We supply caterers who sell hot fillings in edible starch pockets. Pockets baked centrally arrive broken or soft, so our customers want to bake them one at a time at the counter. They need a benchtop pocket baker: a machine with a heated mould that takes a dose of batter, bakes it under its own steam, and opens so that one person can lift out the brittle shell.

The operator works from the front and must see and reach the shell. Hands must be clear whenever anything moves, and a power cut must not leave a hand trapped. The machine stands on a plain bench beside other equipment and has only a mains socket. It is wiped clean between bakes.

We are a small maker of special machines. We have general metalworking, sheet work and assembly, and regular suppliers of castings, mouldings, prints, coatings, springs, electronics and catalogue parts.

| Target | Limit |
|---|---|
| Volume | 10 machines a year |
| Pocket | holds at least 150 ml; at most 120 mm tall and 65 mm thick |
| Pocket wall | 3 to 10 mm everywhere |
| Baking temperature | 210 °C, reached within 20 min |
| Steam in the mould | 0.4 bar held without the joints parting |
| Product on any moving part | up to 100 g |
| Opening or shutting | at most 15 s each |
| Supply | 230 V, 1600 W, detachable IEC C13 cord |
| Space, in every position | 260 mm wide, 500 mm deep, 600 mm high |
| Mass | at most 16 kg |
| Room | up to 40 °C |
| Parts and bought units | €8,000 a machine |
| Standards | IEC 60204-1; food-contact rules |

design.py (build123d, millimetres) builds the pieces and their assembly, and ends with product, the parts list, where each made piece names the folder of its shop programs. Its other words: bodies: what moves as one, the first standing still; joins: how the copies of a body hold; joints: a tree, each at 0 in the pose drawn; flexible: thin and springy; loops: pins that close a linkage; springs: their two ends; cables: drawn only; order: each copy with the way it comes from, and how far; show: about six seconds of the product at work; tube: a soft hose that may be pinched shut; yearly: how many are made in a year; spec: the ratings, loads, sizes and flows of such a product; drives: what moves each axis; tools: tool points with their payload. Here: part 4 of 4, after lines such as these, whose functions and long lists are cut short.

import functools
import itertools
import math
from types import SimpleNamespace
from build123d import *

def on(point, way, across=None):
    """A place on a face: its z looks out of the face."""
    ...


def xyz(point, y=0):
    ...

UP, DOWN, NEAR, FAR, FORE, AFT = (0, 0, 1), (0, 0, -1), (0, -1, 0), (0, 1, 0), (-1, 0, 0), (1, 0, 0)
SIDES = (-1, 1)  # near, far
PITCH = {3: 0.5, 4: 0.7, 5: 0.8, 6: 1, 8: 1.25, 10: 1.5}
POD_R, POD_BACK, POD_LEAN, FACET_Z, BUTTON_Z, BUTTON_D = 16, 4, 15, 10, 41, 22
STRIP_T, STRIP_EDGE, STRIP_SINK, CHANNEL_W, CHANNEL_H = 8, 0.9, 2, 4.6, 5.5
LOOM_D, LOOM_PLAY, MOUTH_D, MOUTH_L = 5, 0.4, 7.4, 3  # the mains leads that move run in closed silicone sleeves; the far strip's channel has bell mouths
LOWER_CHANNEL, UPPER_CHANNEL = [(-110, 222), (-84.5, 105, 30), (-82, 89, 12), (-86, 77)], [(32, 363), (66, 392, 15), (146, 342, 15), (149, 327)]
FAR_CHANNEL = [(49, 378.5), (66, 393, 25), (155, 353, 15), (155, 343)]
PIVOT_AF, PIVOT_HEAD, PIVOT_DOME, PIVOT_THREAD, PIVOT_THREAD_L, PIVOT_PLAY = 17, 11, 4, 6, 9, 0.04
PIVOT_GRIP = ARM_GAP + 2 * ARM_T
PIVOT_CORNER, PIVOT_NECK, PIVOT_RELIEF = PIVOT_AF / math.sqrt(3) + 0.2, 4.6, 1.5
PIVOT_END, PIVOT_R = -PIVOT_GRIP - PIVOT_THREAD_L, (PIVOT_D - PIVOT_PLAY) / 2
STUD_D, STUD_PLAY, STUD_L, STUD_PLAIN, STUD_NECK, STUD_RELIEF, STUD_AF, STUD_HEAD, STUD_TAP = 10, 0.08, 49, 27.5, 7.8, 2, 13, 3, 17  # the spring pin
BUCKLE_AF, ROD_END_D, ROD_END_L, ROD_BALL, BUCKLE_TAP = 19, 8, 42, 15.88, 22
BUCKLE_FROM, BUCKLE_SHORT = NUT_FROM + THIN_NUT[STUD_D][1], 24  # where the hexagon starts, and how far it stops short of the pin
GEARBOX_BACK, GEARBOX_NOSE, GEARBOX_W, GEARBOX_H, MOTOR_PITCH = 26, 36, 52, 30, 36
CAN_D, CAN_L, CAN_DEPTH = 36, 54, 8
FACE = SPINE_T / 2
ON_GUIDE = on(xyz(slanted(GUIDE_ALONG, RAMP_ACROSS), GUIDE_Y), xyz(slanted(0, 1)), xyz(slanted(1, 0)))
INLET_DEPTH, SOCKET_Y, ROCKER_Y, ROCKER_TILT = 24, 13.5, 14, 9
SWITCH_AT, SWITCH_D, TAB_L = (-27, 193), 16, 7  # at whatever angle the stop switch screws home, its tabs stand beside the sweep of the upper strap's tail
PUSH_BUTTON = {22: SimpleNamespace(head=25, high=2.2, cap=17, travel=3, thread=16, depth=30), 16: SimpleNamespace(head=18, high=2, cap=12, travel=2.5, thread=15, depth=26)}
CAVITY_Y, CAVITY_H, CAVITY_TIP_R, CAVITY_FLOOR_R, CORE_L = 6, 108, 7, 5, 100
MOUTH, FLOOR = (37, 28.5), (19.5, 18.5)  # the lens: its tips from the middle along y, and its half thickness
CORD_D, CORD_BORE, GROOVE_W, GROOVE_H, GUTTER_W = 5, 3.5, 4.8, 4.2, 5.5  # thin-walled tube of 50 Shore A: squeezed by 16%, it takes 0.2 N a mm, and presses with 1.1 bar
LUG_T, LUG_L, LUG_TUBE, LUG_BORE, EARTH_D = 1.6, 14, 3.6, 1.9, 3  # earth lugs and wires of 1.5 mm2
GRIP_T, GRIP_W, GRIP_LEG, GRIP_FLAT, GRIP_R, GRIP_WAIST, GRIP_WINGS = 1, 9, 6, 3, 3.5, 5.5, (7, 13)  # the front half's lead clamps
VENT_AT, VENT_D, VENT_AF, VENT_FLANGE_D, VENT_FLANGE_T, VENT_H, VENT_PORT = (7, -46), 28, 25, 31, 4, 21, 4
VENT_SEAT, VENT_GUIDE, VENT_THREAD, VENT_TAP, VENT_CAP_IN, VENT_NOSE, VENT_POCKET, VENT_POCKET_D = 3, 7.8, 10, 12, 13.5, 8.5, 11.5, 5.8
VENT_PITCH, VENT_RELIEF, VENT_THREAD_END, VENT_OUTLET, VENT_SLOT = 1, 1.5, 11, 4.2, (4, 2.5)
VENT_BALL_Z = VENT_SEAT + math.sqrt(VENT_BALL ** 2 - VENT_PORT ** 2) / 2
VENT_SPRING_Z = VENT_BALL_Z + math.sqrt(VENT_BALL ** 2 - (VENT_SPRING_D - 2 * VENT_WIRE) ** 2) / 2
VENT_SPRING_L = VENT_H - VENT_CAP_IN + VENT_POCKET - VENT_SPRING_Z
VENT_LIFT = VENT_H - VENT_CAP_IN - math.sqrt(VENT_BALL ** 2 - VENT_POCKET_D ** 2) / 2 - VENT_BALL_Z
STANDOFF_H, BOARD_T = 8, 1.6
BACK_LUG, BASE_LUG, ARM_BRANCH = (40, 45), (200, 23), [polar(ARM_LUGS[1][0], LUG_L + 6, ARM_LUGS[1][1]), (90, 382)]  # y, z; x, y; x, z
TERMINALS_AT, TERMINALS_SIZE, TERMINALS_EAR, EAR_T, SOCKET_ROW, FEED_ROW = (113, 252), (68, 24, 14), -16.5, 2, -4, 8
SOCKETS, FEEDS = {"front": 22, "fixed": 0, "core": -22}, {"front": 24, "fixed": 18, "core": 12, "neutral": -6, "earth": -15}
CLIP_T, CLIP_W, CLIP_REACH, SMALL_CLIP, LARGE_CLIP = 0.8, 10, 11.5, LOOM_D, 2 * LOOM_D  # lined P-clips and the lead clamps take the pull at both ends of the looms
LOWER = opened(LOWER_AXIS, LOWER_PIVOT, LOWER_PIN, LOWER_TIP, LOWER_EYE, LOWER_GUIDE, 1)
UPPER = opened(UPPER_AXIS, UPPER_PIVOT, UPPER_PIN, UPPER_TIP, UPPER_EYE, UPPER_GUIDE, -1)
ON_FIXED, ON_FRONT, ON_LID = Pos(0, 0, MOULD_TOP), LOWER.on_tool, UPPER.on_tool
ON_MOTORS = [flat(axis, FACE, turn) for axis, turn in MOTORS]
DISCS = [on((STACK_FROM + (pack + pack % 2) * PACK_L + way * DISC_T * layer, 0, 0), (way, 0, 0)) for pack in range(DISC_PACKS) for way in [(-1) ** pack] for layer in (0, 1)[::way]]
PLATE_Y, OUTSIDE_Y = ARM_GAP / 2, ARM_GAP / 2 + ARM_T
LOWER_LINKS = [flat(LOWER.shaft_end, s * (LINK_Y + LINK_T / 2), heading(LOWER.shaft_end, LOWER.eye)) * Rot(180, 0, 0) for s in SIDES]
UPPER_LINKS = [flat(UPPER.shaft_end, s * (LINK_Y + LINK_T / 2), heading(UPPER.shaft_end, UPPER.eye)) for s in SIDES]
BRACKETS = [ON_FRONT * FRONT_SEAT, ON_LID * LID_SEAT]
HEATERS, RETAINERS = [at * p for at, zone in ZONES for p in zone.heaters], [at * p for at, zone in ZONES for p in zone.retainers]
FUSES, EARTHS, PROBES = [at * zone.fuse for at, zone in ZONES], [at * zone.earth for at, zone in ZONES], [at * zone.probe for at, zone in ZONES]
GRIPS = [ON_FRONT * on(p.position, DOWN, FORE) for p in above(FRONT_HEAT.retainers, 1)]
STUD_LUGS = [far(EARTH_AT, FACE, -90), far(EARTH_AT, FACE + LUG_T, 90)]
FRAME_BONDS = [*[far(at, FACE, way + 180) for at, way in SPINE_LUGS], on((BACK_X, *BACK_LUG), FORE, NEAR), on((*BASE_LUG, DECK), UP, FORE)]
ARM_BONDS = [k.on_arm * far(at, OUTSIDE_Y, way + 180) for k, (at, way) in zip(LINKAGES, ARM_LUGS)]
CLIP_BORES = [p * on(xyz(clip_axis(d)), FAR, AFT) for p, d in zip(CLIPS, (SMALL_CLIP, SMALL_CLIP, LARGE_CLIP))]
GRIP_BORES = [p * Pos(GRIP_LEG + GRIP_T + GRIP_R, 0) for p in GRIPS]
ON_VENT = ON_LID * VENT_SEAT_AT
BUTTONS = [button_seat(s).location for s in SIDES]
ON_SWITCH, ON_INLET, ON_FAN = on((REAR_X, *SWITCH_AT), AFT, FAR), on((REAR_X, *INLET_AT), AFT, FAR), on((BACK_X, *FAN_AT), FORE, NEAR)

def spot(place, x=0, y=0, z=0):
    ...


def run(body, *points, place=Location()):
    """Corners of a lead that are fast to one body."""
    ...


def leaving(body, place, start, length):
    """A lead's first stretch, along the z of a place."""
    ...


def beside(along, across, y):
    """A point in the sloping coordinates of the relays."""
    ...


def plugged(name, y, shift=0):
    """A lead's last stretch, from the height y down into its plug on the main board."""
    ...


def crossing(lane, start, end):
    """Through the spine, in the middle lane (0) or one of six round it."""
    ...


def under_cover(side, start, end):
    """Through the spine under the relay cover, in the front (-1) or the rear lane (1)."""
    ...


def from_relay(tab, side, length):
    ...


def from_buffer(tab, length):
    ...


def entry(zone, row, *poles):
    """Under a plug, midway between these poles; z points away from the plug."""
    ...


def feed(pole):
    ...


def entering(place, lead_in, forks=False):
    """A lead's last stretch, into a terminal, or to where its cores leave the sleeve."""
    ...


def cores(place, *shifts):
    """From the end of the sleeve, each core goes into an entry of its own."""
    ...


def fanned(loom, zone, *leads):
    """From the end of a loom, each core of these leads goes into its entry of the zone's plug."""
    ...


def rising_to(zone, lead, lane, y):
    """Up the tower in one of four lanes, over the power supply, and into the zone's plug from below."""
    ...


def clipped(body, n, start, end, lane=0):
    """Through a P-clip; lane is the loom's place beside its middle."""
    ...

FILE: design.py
def from_lug(body, lug, length):
    return leaving(body, lug * on((0, 0, LUG_TUBE / 2), AFT), LUG_L - 2, length)


def clamped(k, side, channel):
    """Along an arm, under its strip."""
    return run(f"{'lower' if k is LOWER else 'upper'} arm", *[xyz(corner, side * (OUTSIDE_Y + CHANNEL_H / 2)) for corner in channel], place=k.on_arm)


def cable(d, finish, *stretches):
    """A cable along corners, each rounded as widely as its legs allow, up to five diameters. Between two bodies it hangs free."""
    through = []
    for body, corners in itertools.groupby([c for stretch in stretches for c in stretch], key=lambda c: c[0]):
        points = [point for _, point in corners]
        legs = [b - a for a, b in zip(points, points[1:])]
        bends = [0, *[math.tan(math.radians(a.get_angle(b)) / 2) for a, b in zip(legs, legs[1:])], 0]
        entry = lambda point, leg: [body, [round(v, 2) for v in point], [round(v, 3) for v in leg.normalized()]]
        through.append(entry(points[0], legs[0]))
        for n, point in enumerate(points[1:-1], 1):
            radius = min(5 * d, *[(legs[m].length - 0.5) / (bends[m] + bends[m + 1] + 1e-6) for m in (n - 1, n)])
            through += [entry(point + s * leg.normalized() * max(radius * bends[n], 0.2), leg) for s, leg in zip(SIDES, legs[n - 1:n + 1])]
        through.append(entry(points[-1], legs[-1]))
    return {"d": d, "finish": finish, "through": through}


def frame(*points):
    return run("frame", *points)


def on_lid(*points):
    return run("lid", *points, place=ON_LID)


def front_loom(n, mouth, throat, low, x):
    """From its clamp through the guide; inside, a loop takes up its travel of 50 and sheds drips. Then through the large clip, and up the tower at x."""
    side, y = SIDES[n], SIDES[n] * (LOOM_D + LOOM_PLAY) / 2
    return [*run("front half", (0, 0, GRIP_WINGS[0] - 1), (0, 0, 18), (-3, -9 * side, 21.5), place=GRIP_BORES[n]), *run("frame", mouth, (0, y, throat), (0, y, low), place=ON_GUIDE),
            *clipped("frame", 2, 9, -22, -side * LOOM_D / 2), *frame((x, MAINS_Y[0], 144 + 4 * n), (x, MAINS_Y[0], 172), (x, 34, 198), (x, 34, 222))]


BLACK, EARTH, SLEEVE, LOOM = "black rubber", "#7fa52a plastic", "black fibre sleeve", "black silicone rubber"

# Rails
#   230 V, 7 A: inlet (switch, 10 A fuse) -> power supply; and -> stop relay (live and neutral). Live -> three solid state relays -> terminal block -> the zone's plug
#     -> thermal fuse -> fused pole of the plug -> heaters (500 W a zone) -> neutral pole of the plug -> terminal block -> stop relay.
#     The controller keeps one zone off while a motor runs, and for 10 s after the mains comes on, when the buffer charges.
#   Earth, 1.5 mm2: inlet -> stud on the spine -> terminal block -> plugs -> a nickel lug on each of the three mould parts; the lid's has a branch to the upper arm.
#     Lower arm, back plate and base have a strap to the spine. All wire on the mould is nickel-plated, in PTFE for 260 C.
#   24 V, 5 A: power supply -> buffer -> main board (5 V converter, lamps of the start buttons, switch of the motors' rail).
#   Stop line, 24 V, 0.05 A: main board -> the buffer's mains-good contact -> stop button -> the stop relay's coil (through the controller's run output) and both start buttons.
#     The stop button, or a power cut, drops the heaters and bars shutting at once. A capacitor holds the motors' rail for 2.5 s more, and then cuts it: in that time
#     a stroke under way is backed off to a gap of 25, which takes 35 J of the buffer's 120. A mould that is quite shut stays so.
#   The motors' rail -> two H-bridges DRV8870 -> motors (1.4 A rated, 3.5 A at peak torque, one at a time). The worms need no brake.
#     The start buttons are a two-hand control: both strokes need both, pressed within 0.5 s, and a gate bars each bridge's shutting input without them.
#     Letting go, or a stall, ends the stroke; one that shuts is backed off to a gap of 25, where the arms are still 11 from the sill and 30 from the tube.
#     The bridges' limit follows the crank's angle, 0.25 A (1.8 N m) above what the free stroke takes there: at the front half's lower edge 60 N in a gap of 15, 75 N in 8
#     and 100 N in 4, and less at the lid. Under a gap of 25 the cranks run at a quarter of their speed; only under 4, within 18 degrees of shut, do they get the full current.
#   5 V, 2 A: converter on the main board -> computer, fan, inputs of the solid state relays.   3.3 V, 0.1 A: controller, gates, both encoders, three thermocouple converters.
#   Both start buttons, the stop line and the motors' rail are also inputs of the controller.
AISLE, MAINS_Y, LANES = 45, (42.5, 47.5), (82, 86.5, 91, 95.5, 100)  # between the far cover and the drives; mains keeps to the front of it
CORE_D, TAIL_D, PAIR_D, FORK_L = 1.8, 2, 3, 9  # up to its loom, both leads of a heater or fuse share a glass-fibre sleeve
ZONE_LEADS = {"fuse": (0, "switched", "fused"), "first heater": (1, "fused", "neutral"), "second heater": (2, "fused", "neutral"), "earth": (0, "earth")}  # row of entries, poles
# The lid's loom has a free loop at each hinge of the arm, laid so that it is as long shut as open; it drips off over the hood, and again behind the power supply
LID_LOOM = [*clipped("lid", 0, -9, 21), *on_lid((24, 46, 47), (28, 36, 47)), *clamped(UPPER, 1, FAR_CHANNEL), *run("frame", (0, -0.7, 10), (0, 0, 6.5), (0, 0, -22), place=CLIP_BORES[1]),
            *frame((86, 14, 283), (170, 22, 292), (170, 33, 188), (143, 33, 220))]
FRONT_LOOMS = [front_loom(0, (-1.5, -5.5, 0.5), -4, -36, 94), front_loom(1, (-1, 3, -3), -6, -31, 87)]
CABLES = [
    cable(4, BLACK, frame((198, 32, 220.5), (180, 32, 220.5), (180, 19, 191), (153, 19, 191))),  # inlet to power supply
    cable(4, BLACK, frame((198, 24, 227.5), (177, 24, 227.5)), from_relay(0, -1, 18)[::-1]),  # inlet to stop relay
    cable(EARTH_D, EARTH, frame((199, 28, 198.5), (183, 28, 198.5), (183, 17, 213), (208, 6.8, 213), (208, 6.8, 177))),  # inlet to earth stud
    cable(EARTH_D, EARTH, from_lug("frame", STUD_LUGS[1], 18), frame((208, 32, 135), (200, MAINS_Y[1], 165), (176, 40, 230)), entering(feed("earth"), 22)),
    cable(EARTH_D, EARTH, from_lug("frame", FRAME_BONDS[0], 13), frame((-101, 12, 41)), from_lug("lower arm", ARM_BONDS[0], 3)[::-1]),  # the straps of lower arm, back plate and base
    cable(EARTH_D, EARTH, from_lug("frame", FRAME_BONDS[1], 18), from_lug("frame", FRAME_BONDS[3], 21)[::-1]),
    cable(EARTH_D, EARTH, from_lug("frame", FRAME_BONDS[2], 17), from_lug("frame", FRAME_BONDS[4], 13)[::-1]),
    cable(3, BLACK, from_relay(1, 1, 12), frame((168, 44, 244)), entering(feed("neutral"), 28)),  # stop relay to terminal block
    cable(3, BLACK, from_relay(1, -1, 16), frame((172, MAINS_Y[0], 238), (166, MAINS_Y[0], 204), (LANES[4], MAINS_Y[0], 168), (LANES[4], MAINS_Y[0], 126)),
          under_cover(1, MAINS_Y[0], -24), frame(beside(95, 95.5, -21))),  # stop relay to solid state relays
    cable(2, BLACK, frame(beside(85, 95.5, -23), beside(47, 95.5, -23))),  # the live link along the solid state relays
    cable(4, BLACK, frame(beside(71, 95.5, -21)), under_cover(-1, -24, MAINS_Y[1]), frame((LANES[4], MAINS_Y[1], 130), (LANES[4], MAINS_Y[1], 170), (126, MAINS_Y[1], 201), (126, MAINS_Y[1], 222)),
          entering(feed("fixed"), MAINS_Y[1] - FACE - TERMINALS_SIZE[2] - FORK_L, forks=True)),  # solid state relays to terminal block
    *cores(feed("fixed"), *[FEEDS[zone] - FEEDS["fixed"] for zone in SOCKETS]),
    cable(4, BLACK, frame((83, 21, 185), (83, 21, 165), (62, 33, 140), (62, 33, 112)), from_buffer(0, 35)[::-1]),  # power supply to buffer
    cable(4, BLACK, from_buffer(1, 35), frame((72, 32, 112), (92, 30, 150)), crossing(0, 30, -AISLE), plugged("supply", -AISLE)),
    cable(3, BLACK, leaving("frame", BUTTONS[1], -34, -14), frame((-76, 40, 23), (-76, 24, 23), (-42, 24, 26), (-26, 24, 54), (26, 24, 54), (60, 48.5, 66), (104, 48.5, 96), (114, 48.5, 122)),
          crossing(5, 48.5, -39), plugged("far start", -39)),
    cable(2.5, BLACK, from_relay(2, 1, 12), frame((183, MAINS_Y[1], 292), (212, MAINS_Y[1], 290), (212, MAINS_Y[1], 158)), crossing(1, MAINS_Y[1], -36), plugged("coil", -36)),
    cable(3, BLACK, leaving("frame", ON_MOTORS[0] * Pos(6 - GEARBOX_NOSE - CAN_L, 0) * Rot(180, 0, 0), 28, 12), crossing(6, AISLE, -AISLE), plugged("lower motor", -AISLE)),
    cable(3, BLACK, leaving("frame", ON_MOTORS[1] * Pos(6 - GEARBOX_NOSE - CAN_L, 0) * Rot(180, 0, 0), 28, 11), frame((109, 44, 118)), crossing(4, 44, -42), plugged("upper motor", -42)),
    cable(3, BLACK, frame((115, 38, 68), (115, 38, 100)), crossing(3, 36, -31), plugged("lower encoder", -31)),
    cable(3, BLACK, frame((157, 38, 144), (135, 38, 163)), crossing(2, 36, -31), plugged("upper encoder", -31)),
    cable(3, BLACK, leaving("frame", BUTTONS[0], -34, -14), frame((-76, -40, 23), (-76, -24, 23), (-42, -24, 26), (-26, -24, 54), (26, -24, 54), (60, -36, 70), (81, -34, 160), (81, -31, 190)), plugged("near start", -31)),
    cable(3, BLACK, frame((215, -30, 64), (211, -30, 80), (211, -42, 100), (208, -42, 180), (170, -42, 209)), plugged("fan", -42)),
    cable(3, BLACK, leaving("frame", ON_SWITCH, -30, -12), frame((180, -38, 204)), plugged("stop", -38)),
    *[cable(3, BLACK, frame(beside(along + 5, 111.5, -21), beside(along + 16, 111.5, -24 if along < 90 else -21), beside(120, 112, -24), (82, -29, 180), (85, -29, 215)), plugged("relays", -29)) for along in (42, 66, 90)],
    cable(3, BLACK, leaving("frame", PROBES[0], 4, 11), frame((37, -22, 157), (36, -38, 152), (38, -39, 128), (70, -40, 135), (92, -31, 190), (92, -31, 240)), plugged("fixed probe", -31)),
    cable(3, BLACK, leaving("front half", PROBES[1], 4, 14), clamped(LOWER, -1, [(-112, 231), *LOWER_CHANNEL]),
          frame((-51, -19, 36), (-36, -18, 29), (-10, -19, 66), (26, -32, 66), (56, -42, 78), (89, -34, 160), (89, -31, 190), (89, -31, 235)), plugged("front probe", -31)),
    cable(3, BLACK, leaving("lid", PROBES[2], 4, 6.5), on_lid((0, -26.5, 34), (9, -23, 39.5)), clamped(UPPER, -1, UPPER_CHANNEL),
          frame((138, -15, 309), (127, -22, 299), (114, -25, 318.4), (84, -25, 318.4), (85, -31, 296)), plugged("core probe", -31)),
    # The core's heater, fuse and earth join in the lid's loom
    cable(LOOM_D, LOOM, LID_LOOM), *fanned(LID_LOOM, "core", "fuse", "first heater", "earth"),
    cable(PAIR_D, SLEEVE, leaving("lid", HEATERS[4] * Pos(-2.5, 0), -1, 9.5), on_lid((-10, 22, 22)), clipped("lid", 0, -13, -8)),
    cable(PAIR_D, SLEEVE, leaving("lid", FUSES[2], -1, 7), clipped("lid", 0, -12, -8)),
    cable(TAIL_D, EARTH, from_lug("lid", EARTHS[2], 5), clipped("lid", 0, -12, -8)),
    cable(TAIL_D, EARTH, from_lug("upper arm", ARM_BONDS[1], 8), clamped(UPPER, 1, ARM_BRANCH[1:])),
    # Each heater of the front half has a loom, the near one with the earth, the far one with the fuse
    *[cable(LOOM_D, LOOM, loom) for loom in FRONT_LOOMS], *fanned(FRONT_LOOMS[0], "front", "first heater", "earth"), *fanned(FRONT_LOOMS[1], "front", "second heater", "fuse"),
    *[cable(PAIR_D, SLEEVE, leaving("front half", place, -2, 9)) for place in GRIP_BORES],
    cable(TAIL_D, EARTH, from_lug("front half", EARTHS[1], 21), run("front half", (0, 0, 3), (0, 0, 8), place=GRIP_BORES[0])),
    cable(PAIR_D, SLEEVE, leaving("front half", FUSES[1], -1, 8), run("front half", (-12, -11, 6), (1, -11, 1), (0, 0, 1.5), (0, 0, 8), place=GRIP_BORES[1])),
    # The fixed half's: down through the far notch, and round a drip loop
    *[cable(d, finish, start, frame(*over, (x, y, z), (x + 24, MAINS_Y[1] - 1, z)), rising_to("fixed", lead, m, MAINS_Y[1]))
      for m, (lead, d, finish, start, over, (x, y, z)) in enumerate((
          ("fuse", PAIR_D, SLEEVE, leaving("frame", FUSES[0], -1, 18), [], (33, 22, 133)),
          ("first heater", 4, SLEEVE, leaving("frame", HEATERS[0], -1, 17), [(23.5, -14, 155), (24, 27, 155)], (25, 29, 128)),
          ("second heater", 4, SLEEVE, leaving("frame", HEATERS[1], -1, 18), [], (31, 40.5, 121)),
          ("earth", EARTH_D, EARTH, from_lug("frame", EARTHS[0], 15), [(37, 30, 150)], (38, 32, 115))))],
    *[core for lead, place in ZONE_LEADS.items() if lead != "earth" for core in cores(entry("fixed", *place), -2.5, 2.5)],
]


def copies(name, first, last):
    return [f"{name}-{n}" for n in range(first, last + 1)]


def share(n, **counts):
    """The copies that belong to the lower (0) or upper (1) linkage; each has so many of a piece."""
    return [copy for name, count in counts.items() for copy in copies(name.replace("_", " "), n * count + 1, (n + 1) * count)]


def put(names, way, travel):
    return {"put": names if isinstance(names, list) else [names], "from": [round(v, 4) for v in way], "travel": travel}


def out_of(place):
    return tuple(Plane(place).z_dir)


def made(folder, material, finish, **more):
    return {"folder": folder, "material": material, "finish": finish, **more}


def thread(male, d, start, end, pitch=None):
    return {"male": male, "d": d, "pitch": pitch or PITCH[d], "from": list(start), "to": list(end)}


def unit(name, material, finish, grams, *threads):
    return {"bought": name, "material": material, "finish": finish, "grams": grams, **({"threads": list(threads)} if threads else {})}


def standard(name):
    return {"bought": name, "finish": "stainless steel"}


def hinge(name, parent, point, **more):
    return {"name": name, "type": "hinge", "on": parent, "moves": name, "at": list(xyz(point)), "axis": list(NEAR), **more}


def push(name, place, travel):
    return {"name": name, "type": "slide", "on": "frame", "moves": name, "at": list(place.position), "axis": [-v for v in out_of(place)], "range": [0, travel]}


def buckle_threads(k):
    length = k.rod - BUCKLE_SHORT - BUCKLE_FROM
    return [thread(False, STUD_D, (0, 0, 0), (0, 0, STUD_TAP)), thread(False, ROD_END_D, (0, 0, length), (0, 0, length - BUCKLE_TAP))]


def heating_steps(n, heaters, retainers, probe, clamps=()):
    """Heaters, fuse, earth and thermocouple go into zone n while its part is on the bench."""
    way = out_of(FUSES[n])
    return [put([*heaters, f"Thermal fuse-{n + 1}"], way, 105), put([*copies("Retainer", *retainers), f"Mould lug-{n + 1}"], way, 20), put([f"Toothed washer-{n + 1}", *clamps], way, 20),
            put([*copies("Retainer screw", *retainers), f"Earth screw-{n + 1}"], way, 25), put(probe, out_of(PROBES[n]), 50), put(f"Probe screw-{n + 1}", out_of(PROBES[n]), 30)]


def bracket_steps(n):
    near_bush, far_bush = share(n, Tip_bush=2)
    return [{"group": f"bracket {n + 1}", "steps": [{"put": [f"Bracket-{n + 1}"]}, put(near_bush, NEAR, 30), put(far_bush, FAR, 30)]},
            put(f"@bracket {n + 1}", out_of(BRACKETS[n]), 20), put(share(n, Bracket_washer=3), out_of(BRACKETS[n]), 45), put(share(n, Bracket_screw=3), out_of(BRACKETS[n]), 45)]


def drive_steps(n, k, buckle):
    """Motor, crank and rod of one linkage."""
    one = lambda *names: [f"{name}-{n + 1}" for name in names]
    along, key = tuple(Plane(k.on_rod).x_dir), tuple(Plane(k.on_crank).x_dir)
    return [put(one("Crank bearing outer", "Crank bearing inner"), FAR, 15),
            {"group": f"motor {n + 1}", "steps": [{"put": one("Gearbox", "Motor", "Motor shaft")}, {"put": one("Shaft key"), "path": [[round(5 * v, 3) for v in key], [0, -40, 0]]}]},
            put(f"@motor {n + 1}", FAR, 70), put(share(n, Motor_screw=4), NEAR, 30), put(one("Crank"), NEAR, 40), put(one("Keeper"), key, 40), put(share(n, Keeper_screw=2), NEAR, 15),
            {"group": f"rod {n + 1}", "steps": [
                {"put": one("Strap")}, put(one("Big bearing outer", "Big bearing inner"), NEAR, 20), put(one("Outer ring"), NEAR, 10), put(share(n, Outer_ring_screw=2), NEAR, 15),
                {"put": one("Spring pin"), "path": [[round(-70 * v, 3) for v in along], [0, 30, 0]]},
                *[put(copy, along, 40) for copy in share(n, Spring_shim=1, Disc_spring=len(DISCS), Thrust_ring=1, Strap_nut=1)],
                {"group": f"turnbuckle {n + 1}", "steps": [{"put": [buckle]},
                                                           {"group": f"rod end {n + 1}", "steps": [{"put": one("Rod end", "Rod end ball")}, put(one("Rod end nut"), [-v for v in along], 25)]},
                                                           put(f"@rod end {n + 1}", along, 25)]},
                put(f"@turnbuckle {n + 1}", along, 25)]},
            put(f"@rod {n + 1}", NEAR, 45), put(one("Inner ring"), NEAR, 15), put(share(n, Inner_ring_screw=2), NEAR, 20)]


def link_steps(n, k, link, swing):
    """The shaft slides through the tube; each link goes on its end, and swings into its fork."""
    steps = [put(f"Guide shaft-{n + 1}", NEAR, 170)]
    for side, (bush, outward) in enumerate(zip(share(n, Link_bush=2), (NEAR, FAR)), 1):
        steps += [{"group": f"{link} {side}", "steps": [{"put": [f"{link}-{side}"]}, put(bush, outward, 15)]},
                  {**put(f"@{link} {side}", outward, 30), "turn": {"at": list(xyz(k.shaft_end)), "axis": list(NEAR), "angle": swing}}]
    places = (LOWER_LINKS, UPPER_LINKS)[n]
    return [*steps, put(f"Shoulder screw-{2 * n + 1}", NEAR, 35), put(f"Shoulder screw-{2 * n + 2}", FAR, 35),
            put(share(n, Clamp_screw=2), tuple(Plane(places[0]).y_dir), 25)]


def switch_parts(job, suffix=""):
    return [f"{job} {part}{suffix}" for part in ("switch body", "switch block", "button")]


def push_button(job, barrel, name):
    b = PUSH_BUTTON[barrel]
    return dict(zip(switch_parts(job), (unit(name, STAINLESS, "stainless steel", barrel, thread(True, barrel, (0, 0, 0), (0, 0, -b.thread), 1)), unit(name, "PA6", "#1f5fb4 plastic", 6),
                                        unit(name, STAINLESS, "stainless steel", round(b.cap ** 2 / 65, 1)))))


ALUMINIUM, HARD_ALUMINIUM = "aluminium 6061-T6", "aluminium 7075-T6"
STAINLESS, TURNED_STAINLESS, HARD_STAINLESS = "stainless steel 304", "stainless steel 303", "stainless steel 420"
PURPLE, LILAC, DARK, BRONZE, SATIN = "#4b3570 anodised aluminium", "#9a6fd0 anodised aluminium", "#26222c anodised aluminium", "#6e4420 anodised aluminium", "#a9a69d stainless steel"
SILVER = "#c8c8c4 anodised aluminium"
MOTOR = "worm and spur gear motor 24 V 40 W, 250:1, 12 rpm, 10 N m, self-locking, IP54, with hand key socket and 12-bit absolute encoder"
CRANK_BEARING, BIG_BEARING = "double-row angular contact ball bearing 3904-2RS, 20 x 37 x 13", "double-row angular contact ball bearing 3809-2RS, 45 x 58 x 10"
ROD_END, COMPUTER = "rod end M8, male, right-hand, bore 8, 10 kN", "Raspberry Pi Zero W computer module 5 V 1 W with header"
FAN, INLET = "axial fan 40 x 40 x 20, 5 V 0.5 W, 9 m3/h", "IEC appliance inlet with switch and fuse, C14, 10 A, screwed"
BUSH = "mild steel strip with sintered bronze and PTFE lining", "tin-plated steel"
LINED_CLIP = "stainless P-clip {} mm with silicone liner for 260 C, 10 wide, M4"
PIVOT_BUSH = unit("flanged composite bush 8 x 10 x 5.5, flange 15", *BUSH, 1.9)
LID_UP = out_of(ON_LID)
HANDS = ("near start button", "far start button")
STROKE = {"lower crank": round(LOWER.stroke), "upper crank": round(UPPER.stroke)}

product = {
    "name": "Benchtop shell baker",
    "yearly": 10,
    "pieces": {
        "Base": made("base", ALUMINIUM, PURPLE), "Spine": made("spine", ALUMINIUM, PURPLE), "Back plate": made("back_plate", ALUMINIUM, PURPLE), "Carrier": made("carrier", ALUMINIUM, "aluminium"),
        "Guide tube": made("guide_tube", HARD_ALUMINIUM, "#a9a69d anodised aluminium"), "Tube cap": made("tube_cap", HARD_ALUMINIUM, PURPLE),
        "Guide shaft": made("guide_shaft", TURNED_STAINLESS, "stainless steel"),
        "Crank": made("crank", HARD_ALUMINIUM, DARK), "Keeper": made("keeper", STAINLESS, "blackened steel"), "Inner ring": made("inner_ring", ALUMINIUM, LILAC), "Outer ring": made("outer_ring", ALUMINIUM, PURPLE),
        "Strap": made("strap", HARD_ALUMINIUM, DARK),
        "Short turnbuckle": made("short_turnbuckle", HARD_ALUMINIUM, LILAC, threads=buckle_threads(LOWER)), "Long turnbuckle": made("long_turnbuckle", HARD_ALUMINIUM, LILAC, threads=buckle_threads(UPPER)),
        "Lower arm plate": made("lower_arm_plate", STAINLESS, SATIN), "Upper arm plate": made("upper_arm_plate", STAINLESS, SATIN),
        "Pivot bolt": made("pivot_bolt", HARD_STAINLESS, SATIN, threads=[thread(True, PIVOT_THREAD, (0, 0, -PIVOT_GRIP - PIVOT_RELIEF), (0, 0, PIVOT_END))]),
        "Pivot nut": made("pivot_nut", TURNED_STAINLESS, SATIN, threads=[thread(False, PIVOT_THREAD, (0, 0, 0), (0, 0, PIVOT_HEAD))]),
        "Lower strip": made("lower_strip", "PA12", "black plastic"), "Near upper strip": made("near_upper_strip", "PA12", "black plastic"), "Far upper strip": made("far_upper_strip", "PA12", "black plastic"),
        "Lower link": made("lower_link", HARD_ALUMINIUM, SILVER), "Upper link": made("upper_link", HARD_ALUMINIUM, SILVER),
        "Fixed half": made("fixed_half", ALUMINIUM, BRONZE), "Front half": made("front_half", ALUMINIUM, BRONZE), "Lid": made("lid", ALUMINIUM, BRONZE), "Core": made("core", ALUMINIUM, BRONZE),
        "Bracket": made("bracket", TURNED_STAINLESS, SATIN), "Near clevis": made("near_clevis", ALUMINIUM, "aluminium"), "Far clevis": made("far_clevis", ALUMINIUM, "aluminium"),
        "Vent body": made("vent_body", ALUMINIUM, "aluminium", threads=[thread(False, VENT_THREAD, (0, 0, VENT_H), (0, 0, VENT_H - VENT_TAP), VENT_PITCH)]),
        "Vent cap": made("vent_cap", ALUMINIUM, "aluminium", threads=[thread(True, VENT_THREAD, (0, 0, -VENT_RELIEF), (0, 0, -VENT_THREAD_END), VENT_PITCH)]),
        "Vent spring": made("vent_spring", STAINLESS, "stainless steel"), "Main board": made("main_board", "FR4", "black circuit board"),
        "Near side cover": made("near_side_cover", "PC", "clear"), "Far side cover": made("far_side_cover", "PC", "clear"),
        "Near shoulder cover": made("near_shoulder_cover", "resin", "clear"), "Far shoulder cover": made("far_shoulder_cover", "resin", "clear"),
        "Near front cover": made("near_front_cover", "resin", "clear"), "Far front cover": made("far_front_cover", "resin", "clear"),
        "Relay cover": made("relay_cover", "PA12", "black plastic"), "Cleat": made("cleat", "PA12", "#5a3c96 plastic"), "Cleat cam": made("cleat_cam", "PA12", "#9a6fd0 plastic"),
        "Spring pin": made("spring_pin", HARD_STAINLESS, "stainless steel", threads=[thread(True, STUD_D, (0, 0, -STUD_PLAIN - STUD_RELIEF), (0, 0, -STUD_L))]),
        "Lead clamp": made("lead_clamp", STAINLESS, "stainless steel"), "Lead guide": made("lead_guide", "PA12", "black plastic"), "Drip hood": made("drip_hood", "PA12", "black plastic"),

        "Foot screw": standard("ISO7045 M5x10"), "Frame screw": standard("ISO10642 M5x20"), "Heel screw": standard("ISO4762 M4x12"), "Spine dowel": standard("ISO2338 4x12"),
        "Cap washer": standard("ISO7089 M5"), "Cap screw": standard("ISO7045 M5x16"), "Motor screw": {"bought": "ISO10642 M4x16", "finish": "blackened steel"},
        **dict.fromkeys(("Keeper screw", "Relay screw", "Cover screw"), standard("ISO4762 M3x8")), **dict.fromkeys(("Inner ring screw", "Outer ring screw", "Lower strip screw"), standard("ISO4762 M3x12")),
        "Strip screw": standard("ISO4762 M3x10"), "Stop relay screw": standard("ISO4762 M3x6"), "Spine screw": standard("ISO4762 M4x6"),
        **dict.fromkeys(("Mould screw", "Core screw"), standard("ISO4762 M5x20")), **dict.fromkeys(("Retainer screw", "Earth screw", "Clip screw"), standard("ISO7045 M4x8")),
        **dict.fromkeys(("Vent screw", "Probe screw"), standard("ISO7045 M3x8")), "Strap nut": standard("ISO4035 M10"), "Rod end nut": standard("ISO4035 M8"),
        "Clamp screw": standard("ISO4762 M3x16"), "Clevis screw": standard("ISO4762 M4x16"), "Bracket screw": standard("ISO7045 M6x12"), "Board screw": standard("ISO4762 M3x6"),
        "Inlet screw": standard("ISO10642 M3x10"), "Fan screw": standard("ISO4762 M3x25"), "Cam screw": standard("ISO4762 M3x30"), "Core dowel": standard("ISO2338 4x12"),
        "Lid pin": unit("half-grooved pin 6 x 16, ISO 8745, A2", STAINLESS, "stainless steel", 3.5), "Arm earth screw": standard("ISO7045 M4x6"), "Main earth screw": standard("ISO7045 M4x10"),
        "Small clip": unit(LINED_CLIP.format(SMALL_CLIP), STAINLESS, "stainless steel", 3), "Small clip liner": unit(LINED_CLIP.format(SMALL_CLIP), "silicone", "black rubber", 0.5),
        "Large clip": unit(LINED_CLIP.format(LARGE_CLIP), STAINLESS, "stainless steel", 4), "Large clip liner": unit(LINED_CLIP.format(LARGE_CLIP), "silicone", "black rubber", 0.8),
        "Clamp liner": unit("flared silicone grommet sleeve, bore 5, 9 outside, 260 C", "silicone", "black rubber", 0.4),
        "Lead bush": {**unit("nylon snap bush for a 16 mm hole in a 10 mm wall, bore 13", "PA6", "black plastic", 1), "flexible": True},
        "Core seal": unit("O-ring seal, bore 57, cord 1.5, food-grade FEPM for steam to 260 C", "rubber FEPM", "black rubber", 0.5),
        "Vent ball": standard("BALL 6"), "Vent seal": {"bought": "ORING 8x1.5", "material": "rubber FEPM"},
        "Crank bearing outer": unit(CRANK_BEARING, "bearing steel", "ground steel", 38), "Crank bearing inner": unit(CRANK_BEARING, "bearing steel", "ground steel", 18),
        "Big bearing outer": unit(BIG_BEARING, "bearing steel", "blackened steel", 35), "Big bearing inner": unit(BIG_BEARING, "bearing steel", "ground steel", 20),
        "Disc spring": unit("disc spring DIN 2093 A 20, 20 x 10.2 x 1.1", "spring steel 51CrV4", "blackened steel", 2), "Spring shim": unit("support washer DIN 988 S 10 x 16 x 1.2", "spring steel", "bright steel", 1.1),
        "Thrust ring": unit("hardened spacer ring 10.1 x 16 x 5", "spring steel", "bright steel", 4.7), "Bracket washer": unit("toothed lock washer DIN 6798 A, M6", STAINLESS, "stainless steel", 0.3),
        "Pivot bush": PIVOT_BUSH, "Tip bush": PIVOT_BUSH, "Tube bush": unit("flanged composite bush 12 x 14 x 9, flange 20", *BUSH, 4), "Link bush": unit("wrapped composite bush 6 x 8 x 10", *BUSH, 1.7),
        "Shoulder screw": unit("shoulder screw 6 x 16, M5, ISO 7379, A2", STAINLESS, "stainless steel", 7.3, thread(True, 5, (0, 0, -2.4), (0, 0, -9.5))),
        "Rod end": unit(ROD_END, "zinc steel", "zinc steel", 21.7, thread(True, ROD_END_D, (0, 0, -ROD_END_L), (0, 0, -17))), "Rod end ball": unit(ROD_END, "bearing steel", "chrome", 10.3),
        "Foot": unit("machine foot of rubber, 25 x 12, for an M5 screw", "rubber", "black rubber", 6), "Retainer": unit("large washer ISO7093 M4, 12 x 1, stainless", STAINLESS, "stainless steel", 0.8),
        "Standoff": unit("brass standoff M3 x 8, stud 6", "brass", "brass", 1.8, thread(True, 3, (0, 0, 0), (0, 0, -6)), thread(False, 3, (0, 0, STANDOFF_H), (0, 0, STANDOFF_H - 6))),
        "Gearbox": unit(MOTOR, "aluminium A380", "black paint", 260, *[thread(False, 4, (a * MOTOR_PITCH / 2, b * MOTOR_PITCH / 2, 0), (a * MOTOR_PITCH / 2, b * MOTOR_PITCH / 2, -8)) for a in SIDES for b in SIDES]),
        "Motor": unit(MOTOR, "mild steel", "black paint", 220), "Motor shaft": unit(MOTOR, "steel C45", "blackened steel", 35), "Shaft key": unit("parallel key DIN6885 A 3 x 3 x 25, steel C45", "steel C45", "bright steel", 1.7),
        **{name: {**unit(f"hollow food-grade silicone seal, tube 5 x 3.5, 50 Shore A, 260 C, {ends}", "silicone", "black rubber", 4), "tube": CORD_D}
           for name, ends in (("Half seal", "cut to length"), ("Lid seal", "joined to a ring"))},
        **dict.fromkeys(("Relay seal", "Hood seal"), unit("closed-cell silicone foam seal, cord 3, cut to length", "foam", "black rubber", 0.3)),
        "Heat break": unit("steatite spacer 12 x 5.5 x 6", "ceramic", "white ceramic", 1.4), "Heater": unit("cartridge heater with swaged-in flexible leads, 10 x 100, 230 V 250 W", STAINLESS, "stainless steel", 35),
        "Core heater": unit("cartridge heater with swaged-in flexible leads, 16 x 100, 230 V 500 W", STAINLESS, "stainless steel", 90),
        "Mould lug": unit("bare high-temperature ring terminal of pure nickel, 1.5 mm2, M4, 650 C", "nickel", "nickel", 1.2),
        "Thermal fuse": unit("thermal fuse 257 C, 250 V 10 A, in a ceramic sleeve 6 x 25", "ceramic", "white ceramic", 2), "Toothed washer": unit("toothed lock washer DIN 6798 A, M4", STAINLESS, "stainless steel", 0.14), "Earth lug": unit("bare ring terminal 1.5 mm2, M4", "copper, tinned", "tin", 1.2),
        "Long probe": unit("type K thermocouple sensor 3 x 30 with flange, insulated junction", STAINLESS, "stainless steel", 4), "Short probe": unit("type K thermocouple sensor 3 x 12 with flange, insulated junction", STAINLESS, "stainless steel", 3),

        "Computer": unit(COMPUTER, "circuit board", "green circuit board", 6), "Computer chip": unit(COMPUTER, "epoxy", "black plastic", 0.5), "Computer ports": unit(COMPUTER, "tinned steel", "tin", 2.5),
        "Computer header": unit(COMPUTER, "PA6", "black plastic", 2), "Computer socket": unit("socket strip 2 x 20, pitch 2.54, 8.5 high", "PBT-GF30", "black plastic", 3),
        "Power supply": unit("open frame power supply 230 V to 24 V, 5 A, 120 W, 3 x 2 inch", "circuit board", "dark green plastic", 150),
        "Buffer": unit("potted supercapacitor buffer module 24 V, 5 A, 120 J, with mains-good contact", "PBT-GF30", "black plastic", 45),
        "Solid state relay": unit("mini solid state relay 5 A 230 V, zero crossing, control 3 to 32 V DC", "PBT-GF30", "black plastic", 20),
        "Stop relay": unit("power relay, two poles 10 A 250 V, coil 24 V 1 W with reinforced insulation, with flange", "PBT-GF30", "black plastic", 45),
        "Terminal block": unit("push-in terminal block with three keyed sockets of 4 poles, pitch 5, 400 V, 12 A, IP20", "PA6", "black plastic", 22),
        "Plug": unit("keyed push-in terminal plug, 4 poles of 3 entries, pitch 5, 400 V, 12 A, IP20", "PA6", "black plastic", 8),
        "Mains inlet": unit(INLET, "PA6", "black plastic", 28), "Mains rocker": unit(INLET, "PC", "red plastic", 1.5),
        "Fan frame": unit(FAN, "PBT-GF30", "#cdb088 plastic", 16), "Fan rotor": unit(FAN, "PBT-GF30", "#5c2a1e plastic", 11),
        **push_button("Start", BUTTON_D, "stainless push button switch M22, momentary, changeover 5 A, ring lit 24 V"),
        **push_button("Stop", SWITCH_D, "stainless push button switch M16, latching, changeover 3 A"),
    },
    "bodies": {
        "frame": ["Base-1"],
        **{f"{name} crank": share(n, Crank=1, Keeper=1, Keeper_screw=2, Inner_ring=1, Inner_ring_screw=2, Motor_shaft=1, Shaft_key=1, Crank_bearing_inner=1, Big_bearing_inner=1) for n, name in enumerate(("lower", "upper"))},
        **{f"{name} rod": [buckle, *share(n, Strap=1, Outer_ring=1, Outer_ring_screw=2, Big_bearing_outer=1, Spring_pin=1, Spring_shim=1, Disc_spring=len(DISCS), Thrust_ring=1, Strap_nut=1, Rod_end_nut=1, Rod_end=1)]
           for n, (name, buckle) in enumerate((("lower", "Short turnbuckle-1"), ("upper", "Long turnbuckle-1")))},
        "lower arm": [*copies("Lower arm plate", 1, 2), "Lower strip-1", *copies("Lower strip screw", 1, 2), "Earth lug-6", "Toothed washer-9", *share(0, Arm_earth_screw=1, Pivot_bolt=3, Pivot_nut=3, Rod_end_ball=1)],
        "upper arm": [*copies("Upper arm plate", 1, 2), "Near upper strip-1", "Far upper strip-1", *copies("Strip screw", 1, 4), "Earth lug-7", "Toothed washer-10",
                      *share(1, Arm_earth_screw=1, Pivot_bolt=3, Pivot_nut=3, Rod_end_ball=1)],
        "lower guide": [*copies("Lower link", 1, 2), *share(0, Guide_shaft=1, Link_bush=2, Clamp_screw=2)],
        "upper guide": [*copies("Upper link", 1, 2), *share(1, Guide_shaft=1, Link_bush=2, Clamp_screw=2)],
        "front half": ["Front half-1", *share(0, Bracket=1, Bracket_washer=3, Bracket_screw=3, Tip_bush=2, Shoulder_screw=2, Lead_clamp=2, Clamp_liner=2),
                       *share(1, Heater=2, Retainer=2, Retainer_screw=2, Thermal_fuse=1, Mould_lug=1, Toothed_washer=1, Earth_screw=1, Probe_screw=1), "Short probe-1"],
        "lid": ["Lid-1", "Core-1", "Core seal-1", "Lid seal-1", "Small clip-1", "Small clip liner-1", "Clip screw-1", "Near clevis-1", "Far clevis-1", *share(1, Bracket=1, Bracket_washer=3, Bracket_screw=3, Tip_bush=2, Shoulder_screw=2, Long_probe=1),
                *share(0, Core_screw=2, Core_dowel=2, Lid_pin=2, Clevis_screw=4, Vent_body=1, Vent_cap=1, Vent_spring=1, Vent_seal=1, Vent_screw=2),
                "Core heater-1", "Retainer-5", "Retainer screw-5", *share(2, Thermal_fuse=1, Mould_lug=1, Toothed_washer=1, Earth_screw=1, Probe_screw=1)],
        "vent ball": ["Vent ball-1"], "fan": ["Fan rotor-1"], "near start button": ["Start button-1"], "far start button": ["Start button-2"], "stop button": ["Stop button-1"], "mains rocker": ["Mains rocker-1"],
    },
    "joins": [
        *[[copy, "Spine-1", "press"] for copy in copies("Pivot bush", 1, 4) + ["Guide tube-1"] + copies("Crank bearing outer", 1, 2)],
        *[[copy, "Spine-1", "snap"] for copy in copies("Lead bush", 1, 2)],
        *[[copy, holder, "press"] for n in (0, 1) for holder, name, count in ((f"Guide tube-{n + 1}", "Tube bush", 2), (f"Bracket-{n + 1}", "Tip bush", 2))
          for copy in share(n, **{name: count})],
        *[[f"Crank bearing inner-{n}", f"Crank-{n}", "glue"] for n in (1, 2)],  # anaerobic retaining compound with activator, on the bare, degreased journal
        *[[bush, link, "press"] for bush, link in zip(copies("Link bush", 1, 4), copies("Lower link", 1, 2) + copies("Upper link", 1, 2))],
        *[[copy, f"Guide shaft-{n + 1}", "clamp"] for n, link in enumerate(("Lower link", "Upper link")) for copy in copies(link, 1, 2)], ["Guide tube-2", "Tube cap-1", "clamp"],
        *[[copy, holder, "press"] for name, holder in (("Spine dowel", "Spine-1"), ("Core dowel", "Core-1"), ("Lid pin", "Lid-1")) for copy in copies(name, 1, 2)],
        ["Half seal-1", "Fixed half-1", "press"], ["Lid seal-1", "Lid-1", "press"], ["Relay seal-1", "Relay cover-1", "press"], ["Hood seal-1", "Drip hood-1", "press"],
        *[[f"Clamp liner-{n}", f"Lead clamp-{n}", "press"] for n in (1, 2)], ["Computer socket-1", "Main board-1", "solder"],
        ["Computer header-1", "Computer socket-1", "press"], *[[copy, "Terminal block-1", "press"] for copy in copies("Plug", 1, 3)],  # header and plugs are plugged in
    ],
    "joints": [
        *[joint for name, tool, k in (("lower", "front half", LOWER), ("upper", "lid", UPPER)) for joint in (
            hinge(f"{name} crank", "frame", k.axis, range=[0, STROKE[f"{name} crank"]]), hinge(f"{name} rod", f"{name} crank", k.big_end), hinge(f"{name} arm", "frame", k.pivot),
            hinge(tool, f"{name} arm", k.tip), hinge(f"{name} guide", "frame", k.guide))],
        {"name": "vent ball", "type": "slide", "on": "lid", "moves": "vent ball", "at": list(spot(ON_VENT, z=VENT_BALL_Z)), "axis": list(LID_UP), "range": [0, round(VENT_LIFT, 2)]},
        {"name": "fan", "type": "hinge", "on": "frame", "moves": "fan", "at": list(ON_FAN.position), "axis": list(FORE)},
        *[push(name, place, PUSH_BUTTON[BUTTON_D].travel) for name, place in zip(HANDS, BUTTONS)], push("stop button", ON_SWITCH, PUSH_BUTTON[SWITCH_D].travel),
        {"name": "mains rocker", "type": "hinge", "on": "frame", "moves": "mains rocker", "at": list(spot(ON_INLET, 0, ROCKER_Y, 2)), "axis": list(UP), "range": [0, 2 * ROCKER_TILT]},
    ],
    "loops": [{"between": bodies, "at": list(xyz(point)), "axis": list(NEAR)} for name, tool, k in (("lower", "front half", LOWER), ("upper", "lid", UPPER))
              for bodies, point in (([f"{name} rod", f"{name} arm"], k.pin), ([f"{name} guide", tool], k.eye))],
    "springs": [{"copy": "Vent spring-1", "from": ["vent ball", list(spot(ON_VENT, z=VENT_SPRING_Z))], "to": ["lid", list(spot(ON_VENT, z=VENT_SPRING_Z + VENT_SPRING_L))]}],
    "drives": [{"joint": joint, "by": [f"Gearbox-{n}", f"Motor shaft-{n}"], "rated": 10, "peak": 25, "speed": 72, "brake": True} for n, joint in enumerate(STROKE, 1)],
    "tools": [{"on": "Core-1", "at": list(spot(ON_LID, 0, CAVITY_Y, -CORE_L)), "payload_kg": 0.1}, {"on": "Front half-1", "at": list(spot(ON_FRONT, -FLOOR[1], CAVITY_Y, -CAVITY_H / 2)), "payload_kg": 0.1}],
    "cables": CABLES,
    # Screws and nuts on cranks, arms and mould go in with thread locker, for 230 C on the mould. Threads, fits and the earth lugs' seats are masked from the coats.
    "order": [
        {"put": ["Spine-1"]}, put(copies("Spine dowel", 1, 2), DOWN, 20),
        put(["Pivot bush-1", "Pivot bush-3"], NEAR, 10), put(["Pivot bush-2", "Pivot bush-4"], FAR, 10), put("Guide tube-1", NEAR, 80), put("Guide tube-2", UP, 15), put("Tube cap-1", UP, 15),
        put(["Tube bush-1", "Tube bush-3"], NEAR, 15), put(["Tube bush-2", "Tube bush-4"], FAR, 15), put(copies("Cap washer", 1, 2), UP, 10), put(copies("Cap screw", 1, 2), UP, 25), put(copies("Lead bush", 1, 2), FAR, 15),
        put("Spine screw-1", NEAR, 15), put("Carrier-1", FORE, 30), put(copies("Frame screw", 10, 12), FORE, 30),
        {"group": "fixed half", "steps": [{"put": ["Fixed half-1"]}, put("Half seal-1", FORE, 25), *heating_steps(0, copies("Heater", 1, 2), (1, 2), "Long probe-1"), put(copies("Heat break", 1, 4), AFT, 35)]},
        put("@fixed half", FORE, 100), put(copies("Mould screw", 1, 4), AFT, 30),
        {"group": "base", "steps": [{"put": ["Base-1"]}, put(copies("Foot", 1, 4), DOWN, 10), put(copies("Foot screw", 1, 4), DOWN, 25),
                                    *[put(copy, UP, 15) for copy in ("Earth lug-5", "Toothed washer-8", "Earth screw-8")]]},
        put("@base", DOWN, 60), put(copies("Frame screw", 1, 5), DOWN, 25),
        {"group": "back plate", "steps": [{"put": ["Back plate-1"]}, put(["Fan frame-1", "Fan rotor-1"], FORE, 10), put(copies("Fan screw", 1, 4), FORE, 30), put(["Mains inlet-1", "Mains rocker-1"], AFT, 40),
                                          put(copies("Inlet screw", 1, 2), AFT, 15), put(switch_parts("Stop", "-1"), AFT, 40), put("Stop relay-1", FORE, 20), put(copies("Stop relay screw", 1, 2), FORE, 35),
                                          *[put(copy, FORE, 15) for copy in ("Earth lug-4", "Toothed washer-7", "Earth screw-7")]]},
        put("@back plate", AFT, 50), put(copies("Frame screw", 6, 9), AFT, 25), put(copies("Heel screw", 1, 2), DOWN, 20),
        *drive_steps(0, LOWER, "Short turnbuckle-1"), *drive_steps(1, UPPER, "Long turnbuckle-1"),
        put(["Lower arm plate-1", "Upper arm plate-1"], NEAR, 30), put(["Lower arm plate-2", "Upper arm plate-2"], FAR, 30),
        put(copies("Pivot bolt", 1, 2) + copies("Pivot bolt", 4, 5), NEAR, 35), put(copies("Pivot nut", 1, 2) + copies("Pivot nut", 4, 5), FAR, 15),
        put(copies("Standoff", 1, 5) + copies("Solid state relay", 1, 3) + ["Cleat-1"], NEAR, 40), put([*copies("Standoff", 6, 9), "Terminal block-1", "Buffer-1", "Lead guide-1", *copies("Earth lug", 1, 3), *copies("Earth lug", 6, 8)], FAR, 70),
        put(["Earth lug-9", "Power supply-1"], FAR, 50), put(copies("Toothed washer", 4, 6) + copies("Toothed washer", 9, 11), FAR, 50),
        {"group": "drip hood", "steps": [{"put": ["Drip hood-1"]}, put("Hood seal-1", NEAR, 10)]}, put("@drip hood", FAR, 50),
        put([*copies("Earth screw", 4, 6), *copies("Arm earth screw", 1, 2), "Main earth screw-1", *copies("Board screw", 6, 9), *copies("Relay screw", 7, 13)], FAR, 50),
        {"group": "boards", "steps": [{"put": ["Main board-1"]}, put("Computer socket-1", NEAR, 10), put(["Computer-1", "Computer chip-1", "Computer ports-1", "Computer header-1"], NEAR, 15)]},
        put("@boards", NEAR, 40), put(copies("Board screw", 1, 5) + copies("Relay screw", 1, 6), NEAR, 40),
        {"group": "front half", "steps": [{"put": ["Front half-1"]}, *heating_steps(1, copies("Heater", 3, 4), (3, 4), "Short probe-1", copies("Lead clamp", 1, 2)),
                                          put(copies("Clamp liner", 1, 2), out_of(GRIPS[0]), 15), *bracket_steps(0)]},
        put("@front half", tuple(-v for v in out_of(BRACKETS[0])), 45), put("Pivot bolt-3", NEAR, 35), put("Pivot nut-3", FAR, 15),
        {"group": "lid", "steps": [
            {"put": ["Core-1"]}, put(["Core seal-1", *copies("Core dowel", 1, 2)], LID_UP, 15), put("Lid-1", LID_UP, 15), put(copies("Core screw", 1, 2), LID_UP, 30),
            put(["Lid seal-1", *copies("Lid pin", 1, 2)], [-v for v in LID_UP], 115), *heating_steps(2, ["Core heater-1"], (5, 5), "Long probe-2"),
            put(["Small clip-1", "Small clip liner-1"], LID_UP, 20), put("Clip screw-1", LID_UP, 25), *bracket_steps(1),
            put(["Near clevis-1", "Far clevis-1"], LID_UP, 20), put(copies("Clevis screw", 1, 4), [-v for v in LID_UP], 30)]},
        put("@lid", [-v for v in LID_UP], 25), put("Pivot bolt-6", NEAR, 35), put("Pivot nut-6", FAR, 15),
        put("Vent seal-1", LID_UP, 20), put("Vent body-1", LID_UP, 30), put(copies("Vent screw", 1, 2), LID_UP, 35), put("Vent ball-1", LID_UP, 30), put("Vent spring-1", LID_UP, 30), put("Vent cap-1", LID_UP, 20),
        # Now the leads are laid and plugged in; only then do the clips, strips and covers close over them
        put([*copies("Plug", 1, 3), "Small clip-2", "Small clip liner-2", "Large clip-1", "Large clip liner-1"], FAR, 50), put(copies("Clip screw", 2, 3), FAR, 50),
        put("Lower strip-1", NEAR, 110), *[{"put": [f"{name} upper strip-1"], "path": [[0, s * 20, 0], [0, 0, 200]]} for name, s in zip(("Near", "Far"), SIDES)],
        put(copies("Lower strip screw", 1, 2) + copies("Strip screw", 1, 2), NEAR, 110), put(copies("Strip screw", 3, 4), FAR, 110),
        {"group": "relay cover", "steps": [{"put": ["Relay cover-1"]}, put("Relay seal-1", FAR, 10)]},
        put("@relay cover", NEAR, 40), put("Cleat cam-1", NEAR, 40), put(["Cam screw-1", *copies("Cover screw", 17, 19)], NEAR, 45),
        *[put(switch_parts("Start", f"-{n}"), out_of(place), 45) for n, place in enumerate(BUTTONS, 1)],
        *[{"put": [f"{name} shoulder cover-1"], "path": [[0, s * 38.5, 0], [45, 0, 0], [0, s * 80, 0]]} for name, s in zip(("Near", "Far"), SIDES)],
        put(copies("Cover screw", 9, 10), NEAR, 50), put(copies("Cover screw", 11, 12), FAR, 50), put(["Near front cover-1", "Far front cover-1"], UP, 50), put(copies("Cover screw", 13, 16), UP, 50),
        *link_steps(0, LOWER, "Lower link", 11), *link_steps(1, UPPER, "Upper link", -13),
        put("Near side cover-1", NEAR, 90), put("Far side cover-1", FAR, 90), put(copies("Cover screw", 1, 4), NEAR, 55), put(copies("Cover screw", 5, 8), FAR, 55),
    ],
    "show": [{"move": dict.fromkeys(HANDS, 3), "seconds": 0.2}, {"move": {"lower crank": STROKE["lower crank"]}, "seconds": 2.6}, {"move": {"upper crank": STROKE["upper crank"]}, "seconds": 2.4},
             {"move": dict.fromkeys(HANDS, 0), "seconds": 0.2}, {"move": {"fan": 1440}, "seconds": 0.6, "steady": True},
             {"move": dict.fromkeys(HANDS, 3), "seconds": 0.2}, {"move": {"upper crank": 0}, "seconds": 2.4}, {"move": {"lower crank": 0}, "seconds": 2.6}, {"move": dict.fromkeys(HANDS, 0), "seconds": 0.2}],
    "spec": {
        "grams": 14300,
        "volts": 230, "watts": 1600,
        "hot": dict.fromkeys([*copies("Heater", 1, 4), "Core heater-1"], 210),  # the mould's baking heat; the heaters' sheaths run some 50 K above it
        "loads": [{"on": "Front half-1", "newtons": 650, "way": list(out_of(BRACKETS[0]))}, {"on": "Fixed half-1", "newtons": 650, "way": list(AFT)}, {"on": "Lid-1", "newtons": 400, "way": list(LID_UP)}],
    },
}
